**Who needs it and why**
- Patients confined to bed lose leg strength and joint movement within days.
- Hospitals want a motorised leg cycle on wheels that comes to the foot of the bed and works the legs of a patient lying on the back.
- The hospital owns the machines, and its own workshop repairs them.

**What it must do**
- Turn both legs, in either direction, at 5 to 60 rpm with 20 N m, and 25 N m for short peaks.
- Move a passive leg, help a weak one and resist a strong one.
- Carry 300 N of legs, shared between both feet.
- Adjust under power by 150 mm in height and 150 mm towards the patient, at 6 mm/s, with the legs in place.
- Let staff at the bed's foot read and set the session, standing or seated.
- Stop every drive at once, even if the software hangs.

**Where it must fit**
- Doorways 900 mm wide.
- Beds with 120 mm of free height underneath.
- Foot boards 15 to 45 mm thick, which it may hold on to.
- At most 90 kg, so that one nurse can roll it.

**Conditions**
- Indoor wards; wiped daily with disinfectant.
- Stands still on a smooth floor while in use.
- Anything worked by foot withstands a 700 N stamp.
- 220 V mains, 200 W rated input.
- IEC 60601-1.

**Repair**
- Drives, electronics and cables can be exchanged by the hospital's workshop with hand tools.

**Volume and cost**
- 200 machines a year.
- Build cost of no more than 3,500 euros.

# The design

## What the legs ask of the frame

The legs weigh 300 N, and the crank must stand over the mattress while the column stays outside the foot board. I place the crank 716 mm ahead of the column, or 866 mm at full reach. Drive, cranks and leg supports add about 160 N out there. That gives 460 N × 0.866 m = 398 N m at the column.

| Question | Chosen | Rejected, and why |
|---|---|---|
| What carries the load? | Floor base and column | Hanging it on the foot board: 460 N × 0.66 m over a 92 mm tall jaw presses with 3.3 kN on a board that may be 15 mm thick |
| Boom | Slopes down 20° | A level boom at crank height (870 mm) has its underside at 810 mm, only 5 mm above the bed clamp |
| Castors | Beyond the rails' ends | Under the rails: 80 + 40 mm, plus 8 mm of lift when locked, makes 128 mm; the bed leaves 120 |
| Standing still | Four rubber feet, one pedal | Braked castors: several pedals, and the wheels stay in the load path |
| Crank gear | Planetary stage and belt | A self-locking worm: the patient couldn't drive it, so it couldn't resist a strong leg |
| Telescopes | Raw tubes, acetal guides, picked shims | Machined slides: too dear for the cost aim |

## Getting under the bed and staying put

The base is an H of 60 × 40 × 3 mm tube. Castor plates on top of the rails make 100 mm the highest point under the bed. With the castors swung outward the base is 770 mm wide.

One pedal turns a cross shaft with two legs, and rods swing the front pair with it. The castors then hang 8 mm clear. The feet stop 9 mm short of dead centre, so the machine settles back on its castors when the latch is kicked free.

At full reach the crank is 185 mm ahead of the front feet. If all the weight rests on the forward pedal, 70 mm further out, the legs tip with 300 N × 0.255 m = 77 N m. At 72 kg, the machine's centre of mass must lie at least 109 mm behind those feet. The heavy base and column lie well behind them, but weight in the calf troughs acts further out than the pedals: up to 315 mm ahead of the crank, it tips with 300 N × 0.5 m = 150 N m and asks for 213 mm, so a tilt test must prove it.

## Two telescopes made of raw tube

**Lift.** An 80 × 80 × 3 mm stainless tube slides in a 100 × 100 × 3 mm steel one. The guides are never less than 210 mm apart, so each bears about 1,900 N. With friction of 0.35 they rub with about 1,350 N. The lift carries 700 N, so it needs 2,050 N up and must pull with 650 N to come down. With all the legs' weight in the calf troughs, these grow to about 2,370 and 970 N. I choose a 2,500 N actuator that pushes and pulls: the column can't hang in its guides and then drop.

**Reach.** A 50 × 70 × 3 mm tube slides in an 80 × 120 × 3 mm one, on guides 202 mm apart at full reach. It slides 160 mm at 6.4 mm/s, because 150 mm at 6 mm/s along the slope would bring the crank only 141 mm nearer the patient, at 5.6 mm/s. The guides rub with about 750 N and the slope adds 160 N, so drawing in takes about 910 N. With all the legs' weight in the calf troughs the guides rub with about 1,080 N, and drawing in takes 1,240 N, at which a 1,000 N actuator would stall. I choose one of 1,500 N, 36 mm thick, which fits the inner tube's 44 mm bore. Its driver holds the push towards the patient to 1,000 N, of which it needs 920 N at most. The 130 N to spare in the lift and 80 N here rest on the assumed friction, which must be measured before release; if it is higher, the guides must stand further apart.

Both screws are self-locking. Each guide ring bears on two faces and leaves room on the others. A loose acetal gib on a shim takes up the side play that the tubes' tolerance leaves, and later the wear.

## A crank that also brakes

A flat 0.8 N m, 1,800 rpm motor drives through 10:1 and a 22:64 belt, 29.1:1 in all. At 90% efficiency that gives 0.8 × 29.1 × 0.9 = 21 N m at 62 rpm. Raising the current from 6.9 to 8.3 A gives 25 N m.

- **Belt:** 25 N m on a 51 mm pitch radius pulls 490 N.
- **Key:** it presses the large pulley with 2.9 kN on about 2 × 11 mm, or 134 MPa, which is high for an aluminium pulley. A steel one or a second key must take over, unless reversed peaks of 25 N m leave the keyway unworn.
- **Shaft:** if all 300 N rests on one foot, 103 mm outside the square, 31 N m over 230 mm³ gives 135 MPa in bending. Quenched and tempered 42CrMo4 yields at about 750 MPa in this size, but the bending reverses at every turn. Fatigue, with torsion, the flats' 4 mm radius and fretting under the clamped arm, is still to be worked out; if it exceeds the limit, the square must grow.
- **Bearings:** two 6203 in the hub, and a double-row 3202 in each pedal, because the foot overhangs it.
- **Heat:** braking at 20 N m and 60 rpm leaves 95 W in a resistor. Its 0.4 K/W heat sink rises 38 K.

## Holding the knee in line

A foot shell alone would let a weak knee fall sideways. Each pedal therefore carries a hinged guide bar with a padded calf trough. Shock cords from a raised arm hold the bars up. Both drums share one shaft, which a plunger locks every 23 mm of cord, so both legs are set together.

## Materials and processes at 200 a year

| Pieces | Material | Process, and what it asks |
|---|---|---|
| Base, lower column, outer boom | S235 tube | Sawn, drilled, welded; flat cuts |
| Head, drive plates, brackets | S235 | Laser cut, folded where needed; one plate thickness per piece |
| Leg guides | S355 | Laser cut and folded |
| Inner column, inner boom | 304 tube | Sawn, polished; stays bare where it slides |
| Guides, gibs | Acetal | Milled from plate |
| Crankshaft, pedal spindles | 42CrMo4 | Turned, milled, ground |
| Crank arms, reel drums | 6061 | Milled; turned |
| Drive covers | ABS | Vacuum formed; 3° of draft |
| Foot and screen shells | ABS | Injection moulded; draft, even walls |
| Handset shells and clip | PA12 | Nylon powder printed, so no tool |
| Calf pads | Closed-cell foam | Cut and heat formed |

Only the foot and screen shells, the bed clamp's rubber faces and the keypad get closed moulds. Actuators, gear motor, bearings, belt, display and supply are bought.

## Power, cables and the stop button

Mains stays in the box on the base; only extra-low voltage, from a medical 24 V supply, leaves it. The stop button has two contacts. One opens the supply relay's coil circuit and the other shuts off the transistors, so neither needs software.

Five coil cords take up the lift, each round its own rod. They stretch from 111 to 261 mm. Two of them run on to the drive and coil again round the reach actuator's rod. Drives, screen and stop button are connected by keyed plugs.

## Building and repairing it

1. Weld and coat the frames; fit castors, floor lock and control box.
2. Bolt on the lower column, lower in its actuator with the cords, then the inner column, and pick the shims.
3. Fit collar, head, screen and stop button.
4. Slide in the boom's telescope, then screw on the drive head.
5. Add cranks, pedals, leg guides, reels and handset.

To exchange an actuator, the workshop unplugs the cables, takes out its cross bolts and the screws of the mouth's bush and gib, and draws out the telescope. Crank bearings would need a press, so each hospital gets a screw-driven puller with fitting sleeves with its first machine.

## Check against the brief

The model that follows doesn't yet have the crank's brake and the hook switches, which hold up its release.

| Target | Verdict |
|---|---|
| 60 rpm, 20 N m | To be tested: 62 rpm and 21 N m by calculation, but only if gears and belt reach 90%; the brushless motor can turn either way |
| 5 rpm; 25 N m peak | To be tested: smooth running; the pulley's key |
| Move, help, resist | Drive can be turned backward; control to be tested |
| 300 N of legs | To be tested, with stability |
| 150 mm each way, 6 mm/s | Height and reach met: 160 mm along the sloping boom brings the crank 160 × cos 20° = 150 mm nearer the patient, and 55 mm lower. Speed under full load to be tested; 6.4 mm/s along the boom is 6 mm/s towards the patient |
| Display | To be tested with standing and seated staff: its tilt axis is 1,244 to 1,394 mm high; it swivels 135° each way and tilts 9 to 54° |
| Stop without software | To be tested; the circuit has two separate ways to do it |
| 900 mm door | Met: 770 mm |
| 120 mm under the bed | Met: 100 mm |
| Foot boards 15 to 45 mm | Met: 13 to 51 mm |
| 90 kg | Estimated at 72 kg; to be weighed |
| Disinfectant | Not yet met: to be tested on coat, ABS, pads and braided cords; the fabric straps need a wipeable coating, which isn't specified yet |
| Standing still | To be tested on a smooth floor |
| 700 N stamp | To be tested; about 100 MPa at the lever's root. The latch is worked by foot too: its tab, pivot and stop screw are still to be calculated |
| 200 W input | To be tested: about 178 W at 24 V, and some 3 W to keep the crank's new brake released, need a 91% efficient supply. The brake takes some 10 W to open, so its voltage must be halved once it has |
| IEC 60601-1 | To be tested |
| Workshop repair | Partly met: motor, actuators and electronics unscrew; the lift actuator and the cables in the column mean drawing the column out, and the crank bearings need the puller and its sleeves, which are still to be tried |
| 3,500 euros | Not costed; raw tubes with shims, welded frames and formed covers serve it |

Besides the straps' coating, two needs are missed and must be met before release; then come a question to the buyer and a trade-off I accept:

- The bed clamp rides on the moving column, so height is set before the hooks are tightened. Because the lift could otherwise wrench the foot board, a switch in each jaw must cut the lift's current while it grips. How it feels every board from 13 to 51 mm, and how its cable follows the collar through 300 mm of travel, are still to be worked out.
- The crank has no holding brake, so a leg strapped in alone can drop when the drive is off. The motor needs a spring-applied one with a hand release, of at least 300 N × 0.07 m / 29.1 = 0.72 N m; it adds cost and length, for which the cover leaves 31 mm behind the motor once the hub plate is notched. Its place beside the encoder, the way to its release through the cover and its wires are still to be worked out.
- Calves over 400 mm round don't fit the pads. The hospitals haven't yet said whether they need more; if they do, shells and pads must be widened.
- Shims are picked by hand for every machine.

design.py (build123d, millimetres) builds the pieces and their assembly, and ends with product, the parts list, where each made piece names the folder of its shop programs. Its other words: bodies: what moves as one, the first standing still; joins: how the copies of a body hold; joints: a tree, each at 0 in the pose drawn; stops: copies that meet at the end of a range; loops: pins that close a linkage; couples: gears, screws, belts and cables; springs: their two ends; cables: drawn only; order: each copy with the way it comes from, and how far; show: about six seconds of the product at work; carries: the load of its use; yearly: how many are made in a year; spec: the ratings, loads, sizes and flows of such a product; drives: what moves each axis; tools: tool points with their payload; unit: two parts of one bought reducer or screw. Part 1 of 5:

FILE: design.py
"""Bedside lower limb rehabilitation robot: a motorised leg cycle on a lifting column and a telescopic boom."""

import math
from collections import namedtuple
from functools import cache

from build123d import *


Tube = namedtuple("Tube", "w h wall r")
Bore = namedtuple("Bore", "at way d depth kind thread", defaults=("drill", 0))  # kind: drill, ream, tap or flat (blind); thread: its length in a blind hole
X, Y, Z = Vector(1, 0, 0), Vector(0, 1, 0), Vector(0, 0, 1)
UP, DOWN = (Align.CENTER, Align.CENTER, Align.MIN), (Align.CENTER, Align.CENTER, Align.MAX)
ACROSS = Plane.XZ  # sketches in x and z; its normal is -y
LEFT, RIGHT = SIDES = (-1, 1)  # the patient's sides, as signs of y
PEDAL_THREAD = 14.29  # 9/16 inch x 20 to ISO 6701, left-handed on the left
PITCH = {3: 0.5, 4: 0.7, 5: 0.8, 6: 1, 8: 1.25, 10: 1.5, 12: 1.75, PEDAL_THREAD: 1.27}
CLEAR = {3: 3.4, 4: 4.5, 5: 5.5, 6: 6.6, 8: 9, 10: 11}
THIN, PLATE, STOUT, THICK, SLAB = 1.5, 4, 6, 8, 12  # the sheets and plates in stock
WAVE_GAP = 0.6  # a DIN 137 wave washer as fitted; wave washers and wave springs are drawn as plain rings
PLAY = 0.2  # on each side, where cut pieces go together
TUBE_PLAY = 0.7  # on each side, in the bore of a hollow section at the low limit of EN 10219
SLIP = 0.04  # on the diameter: shafts that run in plain bearings
GRIP = 0.01  # on the radius: N7 seats for bearings, and half of it for k5 journals


def polar(radius, angle):
    return radius * math.cos(math.radians(angle)), radius * math.sin(math.radians(angle))


def corners(a, b):
    return [(i * a, j * b) for i in SIDES for j in SIDES]


# Base: an H of tubes, 100 high where it goes under the bed
RAIL = Tube(60, 40, 3, 6)
RAIL_FROM, RAIL_TO, RAIL_Y, RAIL_Z = -260, 760, 320, 68
BASE_TOP, RAIL_INSIDE = RAIL_Z + RAIL.h / 2, RAIL_Y - RAIL.w / 2
CROSSBAR_X, PAD_SIDE = 60, 180
CASTOR_REACH, CASTOR_LAP, CASTOR_PLATE_W, CASTOR_D, CASTOR_H, CASTOR_TRAIL = 80, 70, 44, 75, 80, 22

# Floor lock: four legs swing down and lift the castors 8 clear; a latch holds them down, and a spring swings them up
LOCK_X, LOCK_SWING, LOCK_SHAFT_D, LOCK_BUSH_D, BUSH_FLANGE = (-190, 690), 48, 16, 18, 1
LEG_HUB, LEG_W, FOOT_H, ROD_ARM, LOCK_STOP_R, LOCK_STOP_D, LOCK_WASHER_T = 15, 22, 14, 45, 22, 8, 4
FOOT_BACK = 9  # the feet stand short of dead centre, so that the robot settles on its castors when the latch is kicked
LEG_L, LEG_Y = RAIL_Z - FOOT_H, RAIL_INSIDE - BUSH_FLANGE - LOCK_WASHER_T - PLAY  # the leg's outer face
ROD_W, ROD_T, ROD_SPACER, PEDAL_L, TREAD = 18, 6, 10, 135, (70, 100)
ROD_Y = LEG_Y - SLAB - ROD_SPACER  # the spacers keep the rods clear of the feet
TOOTH_R, TOOTH_X, LATCH_GAP, LATCH_LIFT = 32, -4, 1, 8
LATCH_AT, LATCH_Y, LATCH_STOP_R = (78, 31), 8, 20  # from the pedal's shaft
LATCH_TAB, LATCH_LEAN = (24, 125), 12  # 80 N at its tip free the loaded latch; it leans back, so that its weight shuts it
SPRING_POSTS, SPRING_Y, SPRING_D, SPRING_WIRE, POST_NECK = (polar(24, 118), (88, -12)), -15, 14, 1.8, 5  # on the lever and on the latch plate
SPRING_L = math.dist(*SPRING_POSTS)
END_FLOAT, LEVER_WASHER_T = 1, 1.5  # a stub shaft is located across its rail; the lock shaft only across the latch plate, so its legs stand 4 clear of both rails' bushes
LOCK_PLAY = 0.1  # off lock and stub shafts, whose bushes close as they are pressed in; the lock shaft runs in one short bush a side, which may lean a degree
CLIP_Y, CLIP_T = RAIL_Y + RAIL.w / 2 + BUSH_FLANGE + END_FLOAT, 1.3  # DIN 6799 size 12
LOCK_SHAFT_END, STUB_SHAFT_END = RAIL_INSIDE + 20, CLIP_Y + 5
LOCK_WASHER_Y = LATCH_Y + THICK + END_FLOAT / 2
PIVOT_D, PIVOT_BORE, PIVOT_L, PIVOT_FLANGE = 10, 6.2, STOUT + 2 * PLAY, (16, 1.5)  # plate that is rolled 0.3 over its size still swings freely

# Control box
BOX_L, BOX_W, BOX_H, BOX_X, BOX_Y, LID_SKIRT = 280, 220, 75, -20, 220, 20
BOX_T, LID_BEND = 2, 1.6  # tray and lid are stiff enough to have their edges broken in the tumbler
EAVES, EAVES_DROP, EAVES_SLOTS, EAVES_SLOT_Z = 4, 16, (-44, -14, 54, 84, 114), 67  # the lid stands off the long walls, and hangs down over their air inlets
BOX_SCREWS = [(i * CROSSBAR_X - BOX_X, y) for i in SIDES for y in (-95, 50)]
LID_SCREWS, LID_SCREW_Z = corners(BOX_L / 2, 80), BOX_H - 11
BOARD, BOARD_AT, BOARD_T, STANDOFF_H = (160, 110), (45, -25), 1.6, 10
BOARD_HOLES, BOARD_HOLE_D = corners(BOARD[0] / 2 - 5, BOARD[1] / 2 - 5), 3.2
SOCKETS = {"supply": (71, 18), "resistor": (-68, 18), "fan": (-68, 34), "remote": (-69, -25), "screen": (-53, 47), "encoder": (-29, 47),
           "motor": (3, 46), "lift": (34, 47), "reach": (56, 47), "stop": (70, -22)}
SUPPLY, SUPPLY_AT = (104, 62, 40), (45, 72)
SUPPLY_HOLES = corners(SUPPLY[0] / 2 + 5, 22)
EARTH_AT, LID_EARTH_AT = (-55, 92), (-90, 92)
INLET, INLET_Y, INLET_Z = (47.5, 28), 62, 30  # cut-out of an IEC 60320 C14 module
INLET_SCREWS = [INLET_Y + s * 30 for s in SIDES]
CABLE_HOLE, CORD_HOLE, CORD_X, CORD_Z, CABLE_Z = 25, 12.3, -58, 42, 138

# Brake: 20 N m at 60 rpm leave 95 W in the resistor, which lift its heat sink 38 K. The fan draws the box's air through the fins and out of the wall
SINK_SIDE, SINK_L, SINK_AT, SINK_BASE, SINK_WALL, SINK_LIFT = 60, 100, (-103, -57), 10, 3, 2
SINK_CHANNELS, CHANNEL_PITCH, CHANNEL_H, FAN_T, FAN_PITCH = 13, 4, 3, 25, 50
SINK_Z, FAN_SCREWS, SINK_FEET = BOX_T + SINK_LIFT + SINK_SIDE / 2, corners(FAN_PITCH / 2, FAN_PITCH / 2), corners(FAN_PITCH / 2, 30)
RESISTOR, RESISTOR_Y, RESISTOR_FLANGE, RESISTOR_PITCH, TERMINAL_PITCH = (65, 56, 25), 13, 4, 57, 24
SWITCH_AT, SWITCH_D, SWITCH_H = (FAN_PITCH / 2, RESISTOR_Y), 16, 7
OUTLET, OUTLET_PITCH, OUTLETS = (50, 4), 6.5, 8

# Column
LOWER, COLUMN = Tube(100, 100, 3, 6), Tube(80, 80, 3, 5)
FOOT_PLATE, FOOT_SCREWS = 160, corners(60, 60)
PAD_TOP = BASE_TOP + SLAB
LOWER_FROM, LOWER_TO = PAD_TOP + SLAB, 548
GUSSET, GUSSET_Y = (28, 90), 30
COLUMN_FROM, COLUMN_TO = 280, 1197
STROKE, LIFT_OUT = 150, 120  # both telescopes stop with 25 of room for a finger
GUIDE_L, RIM, RUN, SEAT = 28, 6, 0.05, 0.05  # bushes and sliders: length, rim, running and seating play on the faces that bear
SLACK, SEAM_RELIEF = (1.5, 1), (1.2, 40)  # from their other faces to the outer and inner tube; depth and radius of the way for the weld bead
GIB_W, GIB_SCREWS, SHIM_T = 60, (-15, 15), 1.5  # each shim is picked from 0.1 to 3 to suit its tubes, and changed to take up wear
SLIDER_LAND, SLIDER_LIP, LIP_CORNER = 3, 4, 12  # from the tube to a screw's head; the lip under the inner column's end
LIFT_EYE_Z, LIFT_CASE, ROD_EYE_Z, HEAD_EYE_Z = 140, (50, 295), 625, 1078
SQUARE = Tube(30, 30, 2, 3)
PUSH_FROM, PUSH_TO, EYE_D, SPACER = ROD_EYE_Z - 50, HEAD_EYE_Z + 20, 10.2, (11, 16)
EYE_BORE, SPACER_D, SPACER_L, SPIGOT_L = 14, 18, 22.3, 10  # a spacer is bonded into each side of an actuator's rear eye; the bolt is a pin, and its lock nut is only snug
HEAD_SPACER_L = COLUMN.w - 2 * (COLUMN.wall + TUBE_PLAY)

# Five coil cords take up the lift inside the inner column, each round a rod of its own, between a seat on the actuator and a yoke on the push tube:
# 96 long when closed, they are stretched to between 111 and 261. Below and above, the cables are tied down
Coil = namedtuple("Coil", "d angle rod tail lane")  # the cable's diameter, its place round the actuator, its rod, its notch in seat and yoke, its place on the push tube
COILS = {"reach": Coil(4, 40, (26, 4), (30, 13), (17, 11)), "motor": Coil(6, 55, (24, 24), (12, 28), (8, 18)), "encoder": Coil(5, 122, (-24, 24), (-12, 28), (-8, 17.5)),
         "stop": Coil(4, 135, (-26, 5), (-30, 14), (-17, 11)), "screen": Coil(4, 148, (-26, -14), (-30, -5), (-17, -5))}
COIL_BORE, COIL_CLOSED, COIL_ROD_D, COIL_ROD_L = 8, 96, 6, 295
COIL_PLATE_HALF, COIL_PLATE_BACK, NOTCH_MOUTH = 34, -26, 0.75  # the mouth as a share of its cable's diameter
COIL_SEAT_Z, COIL_YOKE_Z, SEAT_SCREWS, LIFT_ROD_D = LIFT_EYE_Z + LIFT_CASE[1], 678, [(s * 19, -5) for s in SIDES], 25
TIE_W, TIE_T, CASE_TIES, TUBE_TIES = 4.8, 1.2, (190, 265, 340), (740, 880, 1020)

# Head
HEAD_FROM, HEAD_BACK, HEAD_HALF = 1036, -60, COLUMN.w / 2 + SHIM_T + PLATE
HEAD_SHIM_W, HEAD_SHIM_Z = 64, (HEAD_FROM + 2, COLUMN_TO - 6)
HEAD_TOP, COVER_SEAM = COLUMN_TO + THICK, -28
HEAD_BAR_D, HEAD_BAR_L, HEAD_BAR_Z = 14, COLUMN.w + 2 * SHIM_T, (1058, 1183)
HEAD_BAR_X = -(COLUMN.w + HEAD_BAR_D) / 2
CARD_W, CARD_TAB_W, CARD_SLOPE, CARD_DOWN, CARD_UP, CARD_LIP, CARD_TAB_L = 120, 56, 61, 122, 40, 12, 28
CARD_T, CARD_X, CARD_SCREWS = 2, -70, [(-51, s * 16) for s in SIDES]
STOP_AT, STOP_BOX, STOP_EAR, STOP_SCREW_Z, STOP_PLUG_Z = (5, 1140), (50, 70, 40), (12, 2.5), 41, 20  # the stop button stands on the head's far side

# Boom: u runs down its axis from the column's axis, w is square to it
BOOM_Z, BOOM_SLOPE, BOOM_TO = 1131, 20, 538
OUTER, INNER = Tube(80, 120, 3, 6), Tube(50, 70, 3, 5)
BOOM_FROM = HEAD_HALF / math.cos(math.radians(BOOM_SLOPE))
INNER_FROM, INNER_TO, REACH_EYE_U, REACH_CASE, REACH_PIN_U = 148, 630, 120, (36, 360), 585
REACH_STROKE = 160  # along the slope, which makes 150 towards the patient
PLUG_L, PLUG_CABLE_W, PLUG_GROOVE = 60, 24, 12
# The motor's and the encoder's cable are tied under the reach actuator, and coiled side by side round its rod: the coils are stretched from 42 to 202
REACH_LANES, BOOM_TIES = {"motor": 262, "encoder": 278}, (200, 330, 460)  # their places round the actuator; u of the ties
BOOM_COIL_R, BOOM_COIL_PITCH, BOOM_COIL_TURNS = 18, 12, 3.5
HEAD_CABLE_Z = BOOM_Z + 6
SLEEVE_FROM, SLEEVE_TO = 569, 648
SIDE_SCREWS, FLOOR_SCREWS = [(578, s * 24) for s in SIDES], [(620, s * 12) for s in SIDES]  # u and w on the left
FIT_ROOM = 2  # the screws draw plug, tube and sleeve solid on the left and below; right and above, this is left for the raw tube and the welds' pull
SLEEVE_Y, SLEEVE_FLOOR, SLEEVE_ROOF = {LEFT: INNER.w / 2, RIGHT: INNER.w / 2 + FIT_ROOM}, -INNER.h / 2, INNER.h / 2 + FIT_ROOM
PLATE_Y = {s: SLEEVE_Y[s] + PLATE for s in SIDES}

# Crank drive: a flat gear motor of 10:1 between the plates, and a 22:64 belt of 5 pitch, 375 long
CRANK_U, CRANK_R, CRANK_POSE = 762, 70, 18
GEAR_RATIO, BELT_PITCH, SMALL_TEETH, LARGE_TEETH, BELT_CENTRES, BELT_W, BELT_T = 10, 5, 22, 64, 72.1, 20, 1.7
BELT_Y, PULLEY_TO, MOTOR_D, MOTOR_L, MOTOR_PILOT, MOTOR_SLIDE = 32.5, 53, 90, 49, 24, 3
PINION_BORE, PINION_RECESS = 14, (21, 4.5)
MOTOR_SCREWS = [polar(28, 45 + 90 * k) for k in range(4)]
DRIVE_PLATE_R, MOTOR_EAR_R, PILLARS = 78, 38, [polar(68, a) for a in (5, 175, 270)]
CRANK_BEARING = (17, 40, 12)  # 6203
HUB_D, HUB_FROM, HUB_TO, HUB_BORE = 50, -31, 35, 34  # it is welded into both plates
SHAFT_COLLAR, SQUARE_AF, CRANK_Y, CRANK_T, CRANK_HUB, CRANK_EYE = 22, 12.7, 62, 14, 18, 15
CRANK_TAIL, CRANK_SLIT, PINCH_X, PINCH_SEAT, SQUARE_TURN = 26, 2, -16, 11, 45  # the slit runs into a corner of the square, so that all four flats are gripped
RUN_OUT = 2  # of the pedal's thread
FLAT_R = 4  # the squares' flats run out in this radius, under the seal sleeves
SPACER_BORE, SQUARE_HOLE = CRANK_BEARING[0] + 0.2, SQUARE_AF + 0.02
KEY_W, KEY_L, KEY_Y, KEY_DEPTH, KEYWAY_OUT = 5, 16, -42, 3, 2.3  # DIN 6885 A 5 x 5 x 16
SENSOR_AT = polar(38, -90)
COVER_R, COVER_AT, COVER_HALF, COVER_EDGE, COVER_DRAFT, COVER_WALL, SEAL_D = 116, (-1, 9), 58, 27, 3, 2.7, 30
COVER_SEAM_GAP, COVER_FACE_R, COVER_STEP = 0.5, 83, (3, 1.5)  # the flat face stands a step above the rounded rim: width, height
PILLAR_L, PILLAR_STUD = COVER_HALF - COVER_WALL - PLATE_Y[RIGHT], 12.5

# Pedals: x runs from the spindle to the heel, z from the sole up
SOLE_TILT = {LEFT: 48, RIGHT: 38}
PEDAL_BEARING = (15, 35, 15.9)  # 3202: its two angled rows carry the overhung foot
HOUSING_D, HOUSING_LIP, BRACKET_Y, BRACKET_BEND, SOLE_Z = 54, 3, 98, 8, -24
HOUSING_L, BEARING_STOP_D = HOUSING_LIP + PEDAL_BEARING[2], 30  # the bracket's edge holds the bearing in
HOUSING_SCREWS = [polar(22.2, 90 + 120 * k) for k in range(3)]
BRACKET_X, BRACKET_TO, ANKLE, ANKLE_STOP_R = (-27, 53), 202, (58, 58), 21
ANKLE_STOP = tuple(a + b for a, b in zip(ANKLE, polar(ANKLE_STOP_R, 225)))
SHELL_Y, SHELL_W, HEEL, TOE, SHELL_WALL, SHELL_DRAFT = 165, 110, 150, -113, 3.5, 3
INNER_WALL = [(-122, 10), (-92, 60), (-40, 80), (20, 88), (50, 88), (64, 45)]  # x and height; it keeps the foot off the crank
OUTER_WALL, HEEL_H = [(-122, 10), (-80, 12), (-72, 19), (105, 45)], 45
SHELL_H = max(h for _, h in INNER_WALL) + 2
SHELL_SCREWS = [(13 + x, y) for x, y in corners(28, 24)]
INSOLE_T = 3
STRAP_T, STRAP_Y, TOE_STRAP, ANKLE_STRAP = 2, 46, (-50, 44, 86), (85, 44, 132)  # x, width, height
STRAP_RIVETS = [(TOE_STRAP[0], 0), (ANKLE_STRAP[0], 0)]

# Leg guides: s runs from the ankle hinge up the shin, t is square to it
GUIDE_RISE, ANKLE_RANGE = {LEFT: 6, RIGHT: 28}, (45, 90)
ANKLE_D, ANKLE_FLANGE = 16, (30, 3.5)  # flange and thrust washer carry the moment of the calf, which lies beside the guide
GUIDE_W, GUIDE_T, GUIDE_BEND, GUIDE_ROOT, GUIDE_Y, LUG = 32, 5, 8, 31, BRACKET_Y - 1, (205, 50)
CRADLE_S, CRADLE_T, CRADLE_WING, CALF_SLOT = (152, 228), -92, 40, (170, 205)
CALF_S, CALF_Y, CALF_L, CALF_OFFSET = {LEFT: 200, RIGHT: 174}, 172, 115, 20
CALF_T, CALF_R, CALF_FLAT, CALF_WINGS, SADDLE, PAD_T = 2, 60, 22, (35, 12), (60, 30, 23), 6  # 126 between the pad's faces, for a calf of 400 round
SADDLE_PIN, SADDLE_PIN_IN, STRAP_PLATE = 20, 11, (CALF_L - 4, CALF_FLAT - 2, 2)  # the plate clamps the strap into the shell
PAD_OVER = 5  # the pad stands over every edge of the shell
CALF_STRAP_W, CALF_STRAP_LEG, CALF_STRAP_BEND, CALF_STRAP_LAP, ANCHOR = 70, 42, (55, 22), 54, (26, 11)  # the bend over the pad's edge: angle and radius; the lap is in degrees of its arch
CALF_FROM, ANCHOR_Y = CALF_OFFSET - CALF_L / 2, GUIDE_Y - GUIDE_T  # the anchors face inward, under their drums

# Raised arm and cord reels: both drums are keyed to one shaft, which a plunger locks. The cords stretch, and so stay taut,
# until their braid stops them: their length sets how far the knees may straighten
ARM_U, ARM_L, ARM_RISE, ARM_END = 595, 482, 35, 32
ARM_SCREW, TANG_L = 58, 45
REEL_HUB_R, REEL_HUB_T, KNOB_LEAN = 28, 24, 12
DRUM_D, DRUM_FLANGE, CORD_BED, CORD_D = 60, 80, (33, 71), 5
DRUM_Y, DRUM_L, CAP_T, CAP_RECESS, CAP_FACE_D = REEL_HUB_T / 2 + PLAY, 104, 8, (16, 3), 48
REEL_SHAFT_D, REEL_SHAFT_END, REEL_KEY_Y, CHAMBER_D, CHAMBER_FROM, CAP_SPIGOT = 17, 42, 28, 46, 31, 3
BED_D, CORD_TURNS = 54, 6  # the flanges stand 8 above the cord
CAP_Y, CORD_R, CORD_LEAVES = DRUM_Y + DRUM_L, (BED_D + CORD_D) / 2, DRUM_Y + CORD_BED[0] + (CORD_TURNS + 0.5) * CORD_D
REEL_KNOB = (28, 36, 40, 82)  # diameter, flare, foot and top above the shaft's axis
INDEX_D, INDEX_HOLES, PLUNGER_SEAT = 32, 8, REEL_HUB_R - 1.5  # 23 of cord from hole to hole
PLUNGER_THREAD, PLUNGER_D, PLUNGER_IN, PLUNGER_LIFT = 12, 6, 5, 6  # the index plungers of reel and collar

# Screen: x runs from the tilt axis to the back, z up the face
TILT_AT, TILT, TILT_RANGE, SWIVEL = (9, 1364), 15, (9, 54), 135
SCREEN_W, SCREEN_Z, SCREEN_BACK, SCREEN_DEEP, BEZEL_DEEP, SCREEN_WALL, SCREEN_R = 220, (-121, 73), 15, 42, 12, 2.5, 8
WINDOW, WINDOW_Z, SPEAKER_AT = (164, 124), -2, (0, -96)
SCREEN_HUMP = (168, 146, 5)  # the raised middle of the back, with sides at 45 degrees
SCREEN_SCREWS = [(s * 95, z) for s in SIDES for z in (SCREEN_Z[0] + 15, SCREEN_Z[1] - 15)]
DISPLAY_SCREWS, BOSS_D, PILOT_D = [(x, WINDOW_Z + z) for x, z in corners(91, 45)], 5.8, 2.3
ROOT_R = 0.7
LUG_T, LUG_R, LUG_SCREW_Z, SCREEN_CABLE_Z = 22, 12, 7.5, -32
POST_FROM, POST_HALF, POST_BACK, POST_EDGE, FORK_Z, FORK_R, CABLE_WAY = HEAD_TOP + 1, 25, 26, 5, 1340, 6, (7, 22)
FORK_HALF = LUG_T / 2 + 1.6  # a nylon washer lies on each side of the lug
BOLT_SEAT, NUT_SEAT, TILT_WASHER_D, DISC_H = 5, 8.5, 20, 0.8  # a disc spring as fitted, drawn as a plain ring
SWIVEL_STOP_D, SWIVEL_STOP_H = 5, 6
SPINDLE_D, SPINDLE_BORE, SPINDLE_IN, SPINDLE_OUT, SPINDLE_THREAD, SPINDLE_SCREW, SWIVEL_STOP_R = 20, 9, 42, 32, 20, 22, 19.5

# Collar, handle and bed bar
COLLAR, COLLAR_Z, COLLAR_L, COLLAR_TRAVEL = Tube(90, 90, 3, 6), 700, 115, 150
BOSS, KNOB_Z = (25, 50, 6), (74, 20)
CLAMP_PAD_D, CLAMP_PAD_T, COLLAR_STOP_D, COLLAR_STOP_Y, COLLAR_STEP = 29.5, 4.8, 6, -24, 25
PEG_AT, PEG_Z, PEG_D, PEG_L = 30, (6, COLLAR_L - 6), 6, 3.5
LINER, LINER_AT, LOCKING_KNOB_X = (16, 1.5), 26, -110  # the liners are picked from 1 to 2.5 thick to suit the tubes, and leave 1 of play at most
HANDLE_D, HANDLE_WALL, HANDLE_Z, HANDLE_R, HANDLE_Y = 28, 2, 757, 84, 142
STUB, STUB_Z = Tube(50, 70, 3, 6), 741
BAR_X, BAR_HALF, BAR_TOP, BAR_FLANGE, BAR_TAB, BAR_CORNER = (130, 210), 240, 805, 48, (70, 108), 6
HOOK_X, HOOK_Y, HOOK_TRAVEL, HOOK_W, HOOK_TOP, HOOK_DROP = 156, 175, 38, 40, 62.5, 105  # the jaws open from 13 to 51, for the bed's foot board
BUMPER, BUMPER_DROP = (58, 36, 92), 6  # thick at the top and the foot, long
NECK, NECK_HOLE = 8.58, 8.9  # the square neck of a DIN 603 M8 bolt at its largest; its hole leaves room for the coat

# Remote
REMOTE, REMOTE_WALL, REMOTE_FRONT, REMOTE_BACK = (54, 135), 2, 8, 12
REMOTE_BOARD, REMOTE_HOLES, KEYPAD, KEYS = (42, 108), corners(15, 49), (40, 82), [(x, 18 + y) for x, y in corners(10, 10)]
REMOTE_HOLE_D, REMOTE_CORD_Y, RELIEF_D = 2.7, -40, 7
REMOTE_ON, REMOTE_LEAN, REMOTE_CLIP_Y, CLIP_W, CLIP_PAD, CLIP_SQUEEZE = 13, 16, 30, 28, 9, 0.15
CLIP_WALL, CLIP_WRAP, CLIP_FLARE = 2.5, 228, 50
REMOTE_COIL, REMOTE_COIL_R, REMOTE_TURNS = ((-82, -50, 270), (-20, -248, 600)), 8, 90  # 360 long when closed, 1450 drawn out

# Holes that are drilled after cutting, in each piece's own coordinates
VENT = 4
RAIL_HOLES = [h for x in LOCK_X for h in (
    Bore((x, -RAIL.w / 2, 0), Y, LOCK_BUSH_D, RAIL.w, "ream"),
    Bore((x - LOCK_STOP_R, -RAIL.w / 2, 0), Y, LOCK_STOP_D, RAIL.w))]
CROSSBAR_HOLES = [*(Bore((0, BOX_Y + y, RAIL.h / 2), -Z, 7, RAIL.wall) for x, y in BOX_SCREWS if x > 0),
                  Bore((0, 0, -RAIL.h / 2), Z, VENT, RAIL.wall)]
PAD_HOLES = [Bore((x, y, SLAB), -Z, 10, SLAB, "tap") for x, y in FOOT_SCREWS]
CASTOR_PLATE_HOLES = [Bore((CASTOR_REACH, 0, SLAB), -Z, 12, SLAB, "tap")]
LEVER_HOLES = [Bore((0, 0, SLAB), -Z, LOCK_SHAFT_D, SLAB, "ream")]
LEG_HOLES = [*LEVER_HOLES, Bore((LEG_HUB, 0, SLAB / 2), -X, 5, 2 * LEG_HUB + 4), Bore((0, -ROD_ARM, SLAB), -Z, 6, SLAB, "tap"),
             Bore((-FOOT_BACK, -LEG_L, SLAB / 2), Y, 6, 12, "tap", 9)]
PEDAL_LEVER_HOLES = [*LEVER_HOLES, Bore((0, LEG_HUB, SLAB / 2), -Y, 5, 2 * LEG_HUB), Bore((*SPRING_POSTS[0], SLAB), -Z, 5, SLAB, "tap")]
LATCH_STOP = (LATCH_AT[0], LATCH_AT[1] - LATCH_STOP_R)
LATCH_PLATE_HOLES = [Bore((*at, THICK), -Z, d, THICK, "tap") for at, d in ((LATCH_AT, 6), (LATCH_STOP, 5), (SPRING_POSTS[1], 5))]
LEG_PIN_Y, UPRIGHT_PINS = LEG_Y - SLAB / 2, (0, LOCK_WASHER_Y + LOCK_WASHER_T + 2.5)  # through the pedal lever, and behind the latch plate's washer
STUB_SHAFT_FROM = LEG_Y - SLAB
LOCK_SHAFT_HOLES = [*(Bore((LOCK_SHAFT_D / 2, 0, s * LEG_PIN_Y), -X, 5, LOCK_SHAFT_D) for s in SIDES),
                    *(Bore((0, LOCK_SHAFT_D / 2, -y), -Y, 5, LOCK_SHAFT_D) for y in UPRIGHT_PINS)]
STUB_SHAFT_HOLES = LOCK_SHAFT_HOLES[1:2]
ROD_HOLES = [Bore((x, 0, ROD_T / 2), -Z, PIVOT_D + 0.1, ROD_T) for x in LOCK_X]
BUSH_SCREW_Z, SLIDER_SCREW_Z = LOWER_TO - GUIDE_L / 2, COLUMN_FROM + GUIDE_L / 2
BUSH_SCREW_U, SLIDER_SCREW_U = BOOM_TO - GUIDE_L / 2, INNER_FROM + GUIDE_L / 2
LOWER_HOLES = [Bore((-LOWER.w / 2, 0, LIFT_EYE_Z), X, EYE_D, LOWER.w), Bore((0, LOWER.w / 2, CABLE_Z), -Y, CABLE_HOLE, LOWER.wall),
               *(Bore((s * LOWER.w / 2, y, BUSH_SCREW_Z), -s * X, 3, LOWER.wall, "tap") for s in SIDES for y in (-20, 20)),
               *(Bore((x, LOWER.w / 2, BUSH_SCREW_Z), -Y, 3, LOWER.wall, "tap") for x in GIB_SCREWS)]
STOP_WAY = (STOP_AT[0], STOP_AT[1] + STOP_PLUG_Z)
STOP_HOLES = [Bore((STOP_AT[0], HEAD_HALF, STOP_AT[1] + s * STOP_SCREW_Z), -Y, 4, PLATE, "tap") for s in SIDES]
COLLAR_STOP_Z = (COLLAR_Z - COLLAR_STOP_D / 2, COLLAR_Z + COLLAR_L + COLLAR_TRAVEL + COLLAR_STOP_D / 2)
COLUMN_HOLES = [Bore((0, -COLUMN.w / 2, HEAD_EYE_Z), Y, EYE_D, COLUMN.w), Bore((COLUMN.w / 2, 0, HEAD_CABLE_Z), -X, CABLE_HOLE, COLUMN.wall),
                *(Bore((x, s * COLUMN.w / 2, SLIDER_SCREW_Z), -s * Y, 3, COLUMN.wall, "tap") for s in SIDES for x in GIB_SCREWS),
                Bore((STOP_WAY[0], COLUMN.w / 2, STOP_WAY[1]), -Y, 13, COLUMN.wall),
                *(Bore((-COLUMN.w / 2, 0, COLLAR_Z + KNOB_Z[1] + z), X, PLUNGER_D + 0.3, COLUMN.wall) for z in range(0, COLLAR_TRAVEL + 1, COLLAR_STEP)),
                *(Bore((-COLUMN.w / 2, COLLAR_STOP_Y, z), X, COLLAR_STOP_D, COLUMN.w) for z in COLLAR_STOP_Z)]
PUSH_HOLES = [Bore((0, -SQUARE.w / 2, z), Y, d, SQUARE.w) for z, d in ((ROD_EYE_Z, EYE_D), (HEAD_EYE_Z, SPACER[1] + 0.2))]
PUSH_HOLES.append(Bore((0, -SQUARE.w / 2, COIL_YOKE_Z + SLAB / 2), Y, 4, SQUARE.wall, "tap"))
COIL_SEAT_HOLES = [*(Bore((*c.rod, SLAB), -Z, COIL_ROD_D, SLAB, "tap") for c in COILS.values()), *(Bore((x, y, SLAB), -Z, CLEAR[4], SLAB) for x, y in SEAT_SCREWS)]
COIL_YOKE_HOLES = [Bore((*c.rod, SLAB), -Z, COIL_ROD_D + 1, SLAB) for c in COILS.values()]
YOKE_SCREW_HOLE = [Bore((0, COIL_PLATE_BACK, SLAB / 2), Y, CLEAR[4], -COIL_PLATE_BACK - SQUARE.w / 2)]
HEAD_TOP_HOLES = [Bore((0, 0, THICK), -Z, 16.1, THICK, "ream"), Bore((SWIVEL_STOP_R, 0, THICK), -Z, SWIVEL_STOP_D, THICK),
                  *(Bore((x, y, THICK), -Z, 4, THICK, "tap") for x, y in CARD_SCREWS)]
OUTER_HOLES = [Bore((REACH_EYE_U, -OUTER.w / 2, 0), Y, EYE_D, OUTER.w),
               *(Bore((BUSH_SCREW_U, y, -OUTER.h / 2), Z, CLEAR[4], OUTER.wall) for y in (-18, 18)),
               *(Bore((BUSH_SCREW_U, OUTER.w / 2, w), -Y, 3, OUTER.wall, "tap") for w in GIB_SCREWS)]
SLEEVE_HOLES = [*(Bore((u, -INNER.w / 2, w), Y, CLEAR[6], INNER.wall) for u, w in SIDE_SCREWS), *(Bore((u, y, SLEEVE_FLOOR), Z, CLEAR[6], INNER.wall) for u, y in FLOOR_SCREWS)]
INNER_HOLES = [*SLEEVE_HOLES,
               *(Bore((SLIDER_SCREW_U, s * INNER.w / 2, w), -s * Y, 3, INNER.wall, "tap") for s in SIDES for w in GIB_SCREWS)]
ARM_HOLES = [Bore((-ARM_SCREW, 0, SQUARE.h / 2), -Z, CLEAR[6], SQUARE.wall)]
COLLAR_HOLES = [*(Bore((-COLLAR.w / 2, 0, z), X, d, COLLAR.wall) for z, d in zip(KNOB_Z, (CLAMP_PAD_D + 0.5, PLUNGER_THREAD + 1))),
                *(Bore(out * COLLAR.w / 2 + Z.cross(out) * s * PEG_AT + Z * z, -out, PEG_D + 0.1, COLLAR.wall) for out in (X, Y, -X, -Y) for s in SIDES for z in PEG_Z)]
BOSS_HOLES = [Bore((-BOSS[0] / 2, 0, z), X, d, BOSS[0], "tap") for z, d in zip(KNOB_Z, (10, PLUNGER_THREAD))]
STUB_HOLES = [Bore((BAR_X[0] - 40, 0, -STUB.h / 2), Z, VENT, STUB.wall)]
HANDLE_HOLES = [Bore((0, -COLLAR.w / 2 - 20, -HANDLE_D / 2), Z, VENT, HANDLE_WALL + 1)]
MOTOR_PLATE_HOLES = [Bore((*SENSOR_AT, PLATE), -Z, 8, PLATE, "tap")]
PEDAL_HOLES = [Bore((CRANK_R, 0, CRANK_T), -Z, 14.5, RUN_OUT, "flat"), Bore((CRANK_R, 0, CRANK_T), -Z, PEDAL_THREAD, CRANK_T, "tap")]
PINCH_HOLES = [Bore((PINCH_X, CRANK_HUB, CRANK_T / 2), -Y, *size) for size in ((11, CRANK_HUB - PINCH_SEAT, "flat"), (CLEAR[6], CRANK_HUB, "flat"), (6, 2 * CRANK_HUB, "tap"))]
HOUSING_HOLES = [Bore((x, y, HOUSING_L), -Z, 4, 13, "tap", 10) for x, y in HOUSING_SCREWS]
SADDLE_HOLES = [Bore((0, 0, SADDLE[2]), -Z, 6.2, SADDLE[2]), Bore((SADDLE_PIN, 0, SADDLE[2]), -Z, 4.9, SADDLE_PIN_IN, "flat")]
DRUM_HOLES = [Bore((5 - DRUM_FLANGE / 2, 0, CORD_BED[0] - 4), Z, CORD_D + 0.5, 4)]  # the cord's end is knotted behind the flange
INDEX_BORES = [Bore((*polar(INDEX_D / 2, a), 0), -Vector(polar(1, a)), PLUNGER_D + 0.1, PLUNGER_IN + 0.3, "flat") for a in range(0, 360, 360 // INDEX_HOLES)]
SPINDLE_HOLES = [Bore((SPINDLE_D / 2, 0, SPINDLE_SCREW), -X, 5, 7, "tap")]
PLUG = (INNER.w - 2 * INNER.wall - FIT_ROOM, INNER.h - 2 * INNER.wall - FIT_ROOM)
PLUG_SCREW_HOLES = [Bore(Vector(b.at) + b.way * INNER.wall, b.way, 6, 13.4, "tap", 10.4) for b in SLEEVE_HOLES]
PLUG_PIN_HOLES = [Bore((REACH_PIN_U, INNER.wall - INNER.w / 2, 0), Y, 10, PLUG[0], "ream")]
PLUG_END_HOLES = [Bore((INNER_TO - PLUG_L, 0, 0), X, 20.5, 29.5, "flat")]
KNOB_ANGLE = 90 - KNOB_LEAN - ARM_RISE
REEL_HUB_HOLES = [Bore((-ARM_SCREW, 13, REEL_HUB_T / 2), -Y, 6, 15, "tap", 12),
                  Bore((*polar(PLUNGER_SEAT, KNOB_ANGLE), REEL_HUB_T / 2), -Vector(polar(1, KNOB_ANGLE)), PLUNGER_THREAD, PLUNGER_SEAT - INDEX_D / 2 + 1.5, "tap")]
POST_HOLES = [Bore((0, 0, POST_FROM), Z, 30.6, 2, "flat"), Bore((0, 0, POST_FROM), Z, SPINDLE_D + 0.1, SPINDLE_IN + 2, "flat"), Bore((0, 0, POST_FROM), Z, 12, FORK_Z - POST_FROM),
              Bore((-32, 0, HEAD_TOP + 3 + SPINDLE_SCREW), X, 10, 16, "flat"), Bore((-32, 0, HEAD_TOP + 3 + SPINDLE_SCREW), X, CLEAR[5], 26),
              Bore((TILT_AT[0], POST_HALF, TILT_AT[1]), -Y, 13, BOLT_SEAT, "flat"), Bore((TILT_AT[0], POST_HALF, TILT_AT[1]), -Y, 6.2, 2 * POST_HALF)]
LUG_BORE = [Bore((0, 0, LUG_T), -Z, 6.05, LUG_T, "ream")]
LUG_HOLES = [Bore((-SCREEN_BACK, s * LUG_SCREW_Z, LUG_T / 2), X, 4, 13, "tap", 10) for s in SIDES]

# Tapped holes of bought units, in their own coordinates
LIFT_FACE_HOLES = [Bore((x, y, LIFT_CASE[1]), -Z, 4, 10, "flat") for x, y in SEAT_SCREWS]
SINK_FOOT_HOLES = [Bore((x, y, -SINK_SIDE / 2), Z, 4, 8, "flat") for x, y in SINK_FEET]
SINK_FAN_HOLES = [Bore((x, SINK_L / 2, z), -Y, 4, 12, "flat") for x, z in FAN_SCREWS]
SINK_RESISTOR_HOLES = [Bore((SINK_SIDE / 2, RESISTOR_Y + s * RESISTOR_PITCH / 2, 0), -X, 4, 8, "flat") for s in SIDES]
SINK_HOLES = [*SINK_FOOT_HOLES, *SINK_FAN_HOLES, *SINK_RESISTOR_HOLES, Bore((*SWITCH_AT, SINK_SIDE / 2), -Z, 4, 8, "flat")]

# Keyed sockets to IEC 61076-2, in the coordinates of the bought units that carry them
SOCKET_DEEP = 5
LIFT_SOCKET = Bore((0, LIFT_CASE[0] / 2, CABLE_Z - 5 - LIFT_EYE_Z), -Y, 8, SOCKET_DEEP, "flat")
REACH_SOCKET = Bore((5, 6, -14), Z, 8, SOCKET_DEEP, "flat")
MOTOR_SOCKETS = [Bore((*polar(MOTOR_D / 2, a), 30), -Vector(polar(1, a)), d, SOCKET_DEEP, "flat") for a, d in ((168, 12), (145, 8), (35, 8))]  # motor, encoder, zero sensor
DISPLAY_SOCKET = Bore((0, SCREEN_CABLE_Z, SCREEN_WALL + 10), -Z, 5, SOCKET_DEEP, "flat")
STOP_SOCKET = Bore((0, -STOP_PLUG_Z, 0), Z, 8, SOCKET_DEEP, "flat")
PLUG_PITCH = {5: 0.5, 8: 1, 12: 1}
PLUG_SIZES = {5: (6.5, 16), 8: (10, 18), 12: (14.5, 26)}  # by thread: diameter and length; the smallest passes the screen's spindle


def bracket_holes(side):
    upright = [Bore((x, side * BRACKET_Y, z), side * Y, d, STOUT, "tap") for (x, z), d in ((ANKLE, 6), (ANKLE_STOP, 5))]
    upright += [Bore((x, side * BRACKET_Y, z), side * Y, d, STOUT) for (x, z), d in (((0, 0), BEARING_STOP_D), *((at, CLEAR[4]) for at in HOUSING_SCREWS))]
    return upright + [Bore((x, side * (SHELL_Y + y), SOLE_Z), -Z, 5, STOUT, "tap") for x, y in SHELL_SCREWS]


def guide_holes_in(tube, places, way, *size):
    """Screw holes in a bush or slider, from the faces of the tube that it fills."""
    half = abs(Vector(tube.w, tube.h).dot(way)) / 2 - tube.wall - SEAT
    return [Bore(tuple(Vector(-way.Y, way.X) * a - way * half + Z * GUIDE_L / 2), way, *size) for a in places]


# Features that many pieces share


def on(point, way, across=None):
    """A place whose z points along way."""
    return Plane(Vector(point), x_dir=across, z_dir=way).location


def drill(bores):
    """Cuts holes in the open part; a blind thread ends in the drill's point."""
    for b in bores:
        core = b.d - PITCH[b.d] if b.thread else b.d
        with Locations(on(Vector(b.at) - b.way * 0.5, b.way)):
            Cylinder(core / 2, b.depth + (0.5 if b.thread or b.kind == "flat" else 1), align=UP, mode=Mode.SUBTRACT)
            if b.thread:
                Cylinder(b.d / 2, b.thread + 0.5, align=UP, mode=Mode.SUBTRACT)
                with Locations((0, 0, b.depth + 0.5)):
                    Cone(core / 2, 0, 0.3 * core, align=UP, mode=Mode.SUBTRACT)


def block(x, y, z, mode=Mode.ADD):
    """A box between two values on each axis."""
    with Locations((sum(x) / 2, sum(y) / 2, sum(z) / 2)):
        Box(abs(x[1] - x[0]), abs(y[1] - y[0]), abs(z[1] - z[0]), mode=mode)


def pins(points, d, low, high, mode=Mode.ADD):
    """Upright cylinders between two heights."""
    with Locations(*[(x, y, low) for x, y in points]):
        Cylinder(d / 2, high - low, align=UP, mode=mode)


def drafted(points, d, root, tip, mode=Mode.ADD):
    """Moulded bosses or core pins of diameter d at their rounded tip, with 0.7 degrees of draft."""
    length = abs(root - tip)
    pin = Solid.make_cone(d / 2, d / 2 + length * math.tan(math.radians(0.7)), length)
    with Locations(*[on((x, y, tip), Z * (root - tip)) for x, y in points]):
        add(pin.fillet(0.4, pin.edges().sort_by(Axis.Z)[:1]), mode=mode)


def keyway(d, *middles):
    """Seats for parallel keys on the +x side of a shaft along z."""
    with BuildSketch(Plane.YZ.offset(d / 2 - KEY_DEPTH), mode=Mode.PRIVATE) as seats:
        with Locations(*[(0, z) for z in middles]):
            SlotOverall(KEY_L, KEY_W, rotation=90)
    extrude(seats.sketch, KEY_DEPTH, mode=Mode.SUBTRACT)


def tube_section(t):
    with BuildSketch() as section:
        RectangleRounded(t.w, t.h, t.r)
        RectangleRounded(t.w - 2 * t.wall, t.h - 2 * t.wall, t.r - t.wall, mode=Mode.SUBTRACT)
    return section.sketch


def sawn(tube, plane, start, end, bores=(), mitre=None):
    """A length of hollow section along the plane's normal; mitre is a plane that cuts its start."""
    with BuildPart() as part:
        extrude(plane.offset(start - (tube.h if mitre else 0)) * tube_section(tube), end - start + (tube.h if mitre else 0))
        if mitre:
            split(bisect_by=mitre, keep=Keep.TOP)
        drill(bores)
    return part.part


def plate(outline, thickness, bores=()):
    with BuildPart() as part:
        extrude(outline, thickness, dir=Z)
        drill(bores)
    return part.part


def turned(profile, bores=()):
    """A solid of revolution about z, from (radius, z) corners."""
    with BuildPart() as part:
        with BuildSketch(Plane.XZ):
            Polygon(*profile, align=None)
        revolve(axis=Axis.Z)
        drill(bores)
    return part.part


def ring(bore, outside, low, high):
    return turned([(bore / 2, low), (outside / 2, low), (outside / 2, high), (bore / 2, high)])


def rounded(*points):
    """A polygon; a third number rounds that corner."""
    with BuildSketch() as outline:
        area = sum(a[0] * b[1] - a[1] * b[0] for a, b in zip(points, points[1:] + points[:1]))
        Polygon(*[p[:2] for p in points[::1 if area > 0 else -1]], align=None)
        for p in points:
            if len(p) > 2:
                fillet(outline.vertices().sort_by_distance((*p[:2], 0))[0], p[2])
    return outline.sketch


def wrapped(*circles):
    """The outline of a band drawn tight round (x, y, radius) circles, which are listed anticlockwise."""
    spans = []
    for (x0, y0, r0), (x1, y1, r1) in zip(circles, circles[1:] + circles[:1]):
        out = math.degrees(math.atan2(y1 - y0, x1 - x0) - math.acos((r0 - r1) / math.hypot(x1 - x0, y1 - y0)))
        spans.append((Vector(x0, y0) + polar(r0, out), Vector(x1, y1) + polar(r1, out)))
    edges = []
    for (a, b), (c, _) in zip(spans, spans[1:] + spans[:1]):
        edges += [Edge.make_line(a, b), Edge.make_tangent_arc(b, b - a, c)]
    return Face(Wire(edges))


def strip(start, heading, thickness, *steps):
    """The section of a bent strip, which lies left of the path: a number is a straight, (angle, inside radius) a bend."""
    at, sides = Vector(start), ([], [])
    left = lambda angle: Vector(polar(1, angle + 90))
    first = Edge.make_line(at, at + left(heading) * thickness)
    for step in steps:
        if isinstance(step, tuple):
            angle, radius = step
            reach = radius + thickness if angle > 0 else -radius
            centre = at + left(heading) * reach
            for side, offset in zip(sides, (0, thickness)):
                side.append(Edge.make_three_point_arc(*[centre - left(heading + angle * k / 2) * (reach - offset) for k in range(3)]))
            heading += angle
            at = centre - left(heading) * reach
        else:
            end = at + Vector(polar(step, heading))
            for side, offset in zip(sides, (0, thickness)):
                side.append(Edge.make_line(at + left(heading) * offset, end + left(heading) * offset))
            at = end
    return Face(Wire([first, *sides[0], Edge.make_line(at, at + left(heading) * thickness), *sides[1]]))


def arc_slot(radius, start, sweep, width):
    with BuildSketch() as slot:
        with BuildLine(mode=Mode.PRIVATE) as path:
            CenterArc((0, 0), radius, start, sweep)
        SlotArc(path.edge(), width)
    return slot.sketch


def thickness_edges(part, thickness):
    """The edges that run through a sheet's thickness."""
    return part.edges().filter_by(GeomType.LINE).filter_by(lambda e: abs(e.length - thickness) < 0.01)


def for_side(part, side):
    """A piece as drawn for the right side, or its mirror image."""
    with BuildPart() as piece:
        add(part)
        if side == LEFT:
            mirror(about=Plane.XZ, mode=Mode.REPLACE)
    return piece.part


# Base and floor lock


def make_rail():
    return sawn(RAIL, Plane.YZ, RAIL_FROM, RAIL_TO, RAIL_HOLES)


def make_crossbar():
    return sawn(RAIL, ACROSS, -RAIL_INSIDE, RAIL_INSIDE, CROSSBAR_HOLES)


def make_column_pad():
    with BuildSketch() as outline:
        RectangleRounded(PAD_SIDE - 24, PAD_SIDE, 10)
        Circle(35, mode=Mode.SUBTRACT)
    return plate(outline.sketch, SLAB, PAD_HOLES)


def make_castor_plate():
    half = CASTOR_PLATE_W / 2
    end = CASTOR_REACH + half
    return plate(rounded((-CASTOR_LAP, -half, 4), (end, -half, half - 2), (end, half, half - 2), (-CASTOR_LAP, half, 4)), SLAB, CASTOR_PLATE_HOLES)


def make_lock_leg():
    with BuildSketch() as outline:
        add(wrapped((0, 0, LEG_HUB), (-LOCK_STOP_R, 0, 13), (*polar(LOCK_STOP_R, 180 + LOCK_SWING), 15)))
        add(rounded((-LEG_W / 2 - FOOT_BACK, -LEG_L, 2), (LEG_W / 2, -LEG_L, 2), (LEG_W / 2, 0), (-LEG_W / 2 - FOOT_BACK, 0)))
        add(arc_slot(LOCK_STOP_R, 180.5, LOCK_SWING - 1, LOCK_STOP_D + 0.6), mode=Mode.SUBTRACT)  # runs on the stop pin
    return plate(outline.sketch, SLAB, LEG_HOLES)


def make_pedal_lever():
    """The latch rides on the tooth's back, and drops behind it when the legs are down."""
    with BuildSketch() as outline:
        Circle(TOOTH_R)
        Polygon((TOOTH_X, 0), (TOOTH_X, TOOTH_R), (-TOOTH_R, TOOTH_R), (-TOOTH_R, 0), align=None, mode=Mode.INTERSECT)
        Circle(LEG_HUB)
        add(rounded((0, -11), (0, 11), (-PEDAL_L, 11), (-PEDAL_L, -3, 4)))
    return plate(outline.sketch, SLAB, PEDAL_LEVER_HOLES)


def make_latch_plate():
    """Carries the latch, and backs the shaft when the pedal is stamped on."""
    root, (x, z) = -CROSSBAR_X - RAIL.w / 2 - LOCK_X[0], LATCH_AT
    with BuildSketch() as outline:
        add(rounded((root, -RAIL.h / 2), (root, RAIL.h / 2), (x + 14, z + 13, 8), (x - 14, z + 13, 8), (45, 17, 20), (-17, 17, 15), (-17, -17, 15)))
        Circle(LOCK_SHAFT_D / 2 + 0.5, mode=Mode.SUBTRACT)
    return plate(outline.sketch, THICK, LATCH_PLATE_HOLES)


def make_latch():
    """A strut that drops by its own weight; a kick on the tab lifts it."""
    tip, half, high = TOOTH_X + LATCH_GAP - LATCH_AT[0], LATCH_TAB[0] / 2, LATCH_TAB[1]
    with BuildSketch() as outline:
        add(rounded((tip, -6, 1), (-half, -6, 5), (-half, -LATCH_STOP_R - 11, 8), (half + 2, -LATCH_STOP_R - 11, 8), (half, 6), (half - LATCH_LEAN, high, half - 2), (-half - LATCH_LEAN, high, half - 2),
                    (-half, 6, 10), (tip, 6, 3)))
        Circle(PIVOT_D / 2 + 0.1, mode=Mode.SUBTRACT)
        add(arc_slot(LATCH_STOP_R, 270, LATCH_LIFT, 8.7), mode=Mode.SUBTRACT)  # runs on the head of the stop screw
    return plate(outline.sketch, STOUT)


def make_pedal_tread():
    with BuildSketch() as outline:
        RectangleRounded(*TREAD, 12)
        with GridLocations(18, 54, 3, 2):
            SlotOverall(28, 6, rotation=90, mode=Mode.SUBTRACT)  # grip for the shoe
    return plate(outline.sketch, STOUT)


def make_lock_shaft():
    return turned([(r, z - LOCK_SHAFT_END) for r, z in bar_profile(LOCK_SHAFT_D - LOCK_PLAY, 2 * LOCK_SHAFT_END, 1)], LOCK_SHAFT_HOLES)


def make_stub_shaft():
    r, groove, past = (LOCK_SHAFT_D - LOCK_PLAY) / 2, 6, CLIP_Y + CLIP_T + 0.05
    return turned([(0, STUB_SHAFT_FROM), (r - 0.5, STUB_SHAFT_FROM), (r, STUB_SHAFT_FROM + 0.5), (r, CLIP_Y), (groove, CLIP_Y), (groove, past), (r, past),
                   (r, STUB_SHAFT_END - 1), (r - 1, STUB_SHAFT_END), (0, STUB_SHAFT_END)], STUB_SHAFT_HOLES)

def make_lock_rod():
    with BuildPart() as rod:
        block((LOCK_X[0] - 14, LOCK_X[1] + 14), (-ROD_W / 2, ROD_W / 2), (-ROD_T / 2, ROD_T / 2))
        drill(ROD_HOLES)
    return rod.part


def shoulder_bush(d, flange, t):
    r, bore = d / 2 - 0.02, PIVOT_BORE / 2
    return turned([(bore, 0), (r - 0.3, 0), (r, 0.3), (r, PIVOT_L), (flange / 2, PIVOT_L), (flange / 2, PIVOT_L + t), (bore, PIVOT_L + t)])


def make_pivot_bush():
    return shoulder_bush(PIVOT_D, *PIVOT_FLANGE)


# Control box


def shifted(points, by):
    return [(by[0] + x, by[1] + y) for x, y in points]


STANDOFFS = shifted(BOARD_HOLES, BOARD_AT) + shifted(SUPPLY_HOLES, SUPPLY_AT)


def make_box_tray():
    edge = 2 * BOX_T
    walls = lambda span, high: strip((-span / 2, high), -90, BOX_T, high - edge, (90, BOX_T), span - 2 * edge, (90, BOX_T), high - edge)
    with BuildPart() as tray:
        extrude(ACROSS * walls(BOX_L, BOX_H - 2), BOX_W / 2 - edge - 1, both=True)  # clear of the lid's bends
        extrude(Plane.YZ * walls(BOX_W, BOX_H), BOX_L / 2 - edge - 1, both=True)
        for s in SIDES:  # above the bends' reliefs the walls close the corners
            block((s * (BOX_L / 2 - BOX_T), s * BOX_L / 2), (-BOX_W / 2, BOX_W / 2), (edge + 1, BOX_H - 2))
            block((BOX_T + PLAY - BOX_L / 2, BOX_L / 2 - BOX_T - PLAY), (s * (BOX_W / 2 - BOX_T), s * BOX_W / 2), (edge + 1, BOX_H - 2))
        for d, points in ((CLEAR[6], BOX_SCREWS), (4.2, STANDOFFS), (CLEAR[4], shifted(SINK_FEET, SINK_AT)), (4, [EARTH_AT])):
            pins(points, d, 0, BOX_T, Mode.SUBTRACT)
        block((-BOX_L / 2, -BOX_L / 2 + BOX_T), (INLET_Y - INLET[0] / 2, INLET_Y + INLET[0] / 2), (INLET_Z - INLET[1] / 2, INLET_Z + INLET[1] / 2), Mode.SUBTRACT)
        drill([Bore((-BOX_X, -BOX_W / 2, CABLE_Z - BASE_TOP), Y, CABLE_HOLE, BOX_T), Bore((CORD_X, -BOX_W / 2, CORD_Z), Y, CORD_HOLE, BOX_T),
               *(Bore((-BOX_L / 2, y, INLET_Z), X, 4.2, BOX_T) for y in INLET_SCREWS),
               *(Bore((x, y, LID_SCREW_Z), -X * x / abs(x), 5.4, BOX_T) for x, y in LID_SCREWS)])
        with BuildSketch():
            with Locations((-BOX_X, BOARD_AT[1])), GridLocations(1, 10, 1, 10):
                SlotOverall(44, 4)  # air inlet, between the crossbars
        extrude(amount=BOX_T, mode=Mode.SUBTRACT)
        with BuildSketch(ACROSS):
            with Locations(*[(x, EAVES_SLOT_Z) for x in EAVES_SLOTS]):
                SlotOverall(25, 5)  # air inlet, under the lid's eaves
        extrude(amount=BOX_W / 2, both=True, mode=Mode.SUBTRACT)
        with BuildSketch(ACROSS):
            with Locations((SINK_AT[0] - (SINK_BASE - SINK_WALL) / 2, SINK_Z)), GridLocations(OUTLET_PITCH, 1, OUTLETS, 1):
                SlotOverall(*OUTLET, rotation=90)  # air outlet, at the heat sink's end
        extrude(amount=BOX_W / 2, mode=Mode.SUBTRACT)
    return tray.part


def make_box_lid():
    """Its skirts shed spills on all four sides."""
    edge, x, y = BOX_T + LID_BEND, BOX_L / 2 + BOX_T, BOX_W / 2 + EAVES + BOX_T
    skirts = lambda half, drop: strip((half, BOX_H - drop), 90, BOX_T, drop + BOX_T - edge, (90, LID_BEND), 2 * (half - edge), (90, LID_BEND), drop + BOX_T - edge)
    with BuildPart() as lid:
        extrude(ACROSS * skirts(x, LID_SKIRT), y - edge - 1, both=True)
        extrude(Plane.YZ * skirts(y, EAVES_DROP), x - edge - 1, both=True)
        drill([Bore((x, y, LID_SCREW_Z), X * x / abs(x), CLEAR[4], BOX_T) for x, y in LID_SCREWS])
        pins([LID_EARTH_AT], 4, BOX_H, BOX_H + BOX_T, Mode.SUBTRACT)
    return lid.part


def bare_board(size, holes, d):
    with BuildSketch() as outline:
        RectangleRounded(*size, 3)
        with Locations(*holes):
            Circle(d / 2, mode=Mode.SUBTRACT)
    return plate(outline.sketch, BOARD_T)


def make_controller_board():
    return bare_board(BOARD, BOARD_HOLES, BOARD_HOLE_D)


# Column


def make_foot_plate():
    with BuildSketch() as outline:
        RectangleRounded(FOOT_PLATE, FOOT_PLATE, 10)
        Circle(30, mode=Mode.SUBTRACT)
        with Locations(*FOOT_SCREWS):
            Circle(CLEAR[10] / 2, mode=Mode.SUBTRACT)
    return plate(outline.sketch, SLAB)


def make_gusset():
    foot, high = GUSSET
    return plate(rounded((6, 0), (foot, 0), (foot, 8), (6, high), (0, high), (0, 6)), PLATE)


def make_lower_column():
    return sawn(LOWER, Plane.XY, LOWER_FROM, LOWER_TO, LOWER_HOLES)


def make_inner_column():
    return sawn(COLUMN, Plane.XY, COLUMN_FROM, COLUMN_TO, COLUMN_HOLES)


def make_push_tube():
    return sawn(SQUARE, Plane.XY, PUSH_FROM, PUSH_TO, PUSH_HOLES)


def coil_plate_outline():
    """Each cable snaps into a notch in the nearest edge."""
    half, back = COIL_PLATE_HALF, COIL_PLATE_BACK
    with BuildSketch() as outline:
        add(rounded((-half, back, 10), (half, back, 10), (half, half, 10), (-half, half, 10)))
        for c in COILS.values():
            with Locations(Pos(*c.tail) * Rot(0, 0, 90 * round(c.angle / 90))):
                Circle(c.d / 2, mode=Mode.SUBTRACT)
                Rectangle(half, NOTCH_MOUTH * c.d, align=(Align.MIN, Align.CENTER), mode=Mode.SUBTRACT)
    return outline.sketch


def make_coil_seat():
    """Screwed to the lift actuator's face; it carries the rods and the coil cords' lower ends."""
    with BuildSketch() as outline:
        add(coil_plate_outline())
        with Locations((0, COIL_PLATE_BACK)):
            SlotCenterToCenter(-2 * COIL_PLATE_BACK, LIFT_ROD_D + 2, rotation=90, mode=Mode.SUBTRACT)
    return plate(outline.sketch, SLAB, COIL_SEAT_HOLES)


def make_coil_yoke():
    """Screwed to the push tube; it slides on the rods, and draws the coil cords out."""
    with BuildSketch() as outline:
        add(coil_plate_outline())
        with Locations((0, 0.5)):
            RectangleRounded(SQUARE.w + 1, SQUARE.h + 1, SQUARE.wall, mode=Mode.SUBTRACT)
    return plate(outline.sketch, SLAB, COIL_YOKE_HOLES + YOKE_SCREW_HOLE)


def make_coil_rod():
    return turned(bar_profile(COIL_ROD_D, COIL_ROD_L, 1))


def make_eye_spacer():
    """Its spigot, below z = 0, is set into the actuator's eye with retaining compound."""
    bore, r, spigot = EYE_D / 2 + 0.1, SPACER_D / 2, (EYE_BORE - SLIP) / 2
    return turned([(bore, -SPIGOT_L), (spigot - 0.5, -SPIGOT_L), (spigot, 0.5 - SPIGOT_L), (spigot, 0), (r, 0), (r, SPACER_L - 1), (r - 1, SPACER_L), (bore + 1, SPACER_L), (bore, SPACER_L - 1)])


def make_head_spacer():
    return ring(*SPACER, 0, HEAD_SPACER_L)


def guide_sections(outer, inner, loaded):
    """Outside and inside of a ring between two tubes. It bears on its -x side and on the side in y that the boom's weight loads;
    the other two leave room for the tubes' tolerance. The outer tube's weld bead lies toward +y."""
    box = lambda x, y, bears, free, r: rounded((-x - bears, loaded * (y + bears), r), (x + free, loaded * (y + bears), r), (x + free, -loaded * (y + free), r), (-x - bears, -loaded * (y + free), r))
    with BuildSketch() as outside:
        add(box(outer.w / 2 - outer.wall, outer.h / 2 - outer.wall, -SEAT, -SLACK[0], outer.r))
        depth, radius = SEAM_RELIEF
        with Locations((0, outside.sketch.bounding_box().max.Y + radius - depth)):
            Circle(radius, mode=Mode.SUBTRACT)
    return outside.sketch, box(inner.w / 2, inner.h / 2, RUN, SLACK[1], inner.r)


def gib_window(outer):
    block((0, outer.w / 2), (-GIB_W / 2 - PLAY, GIB_W / 2 + PLAY), (0, GUIDE_L), Mode.SUBTRACT)


def mouth_bush(outer, inner, bores):
    """Sits in the outer tube's mouth; the rim wipes the inner tube."""
    outside, inside = guide_sections(outer, inner, -1)
    with BuildPart() as bush:
        extrude(outside, GUIDE_L)
        with BuildSketch(Plane.XY.offset(GUIDE_L)):
            RectangleRounded(outer.w, outer.h, outer.r)
        extrude(amount=RIM)
        extrude(inside, GUIDE_L + RIM, mode=Mode.SUBTRACT)
        gib_window(outer)
        drill(bores)
    return bush.part


def slider(outer, inner, bores):
    """Screwed round the inner tube's far end, its screw heads sunk."""
    outside, inside = guide_sections(outer, inner, 1)
    with BuildPart() as ring_:
        extrude(outside, GUIDE_L + RIM)
        extrude(inside, GUIDE_L + RIM, mode=Mode.SUBTRACT)
        gib_window(outer)
        drill(bores)
    return ring_.part


def guide_gap(outer, inner):
    return (outer.w - inner.w) / 2 - outer.wall
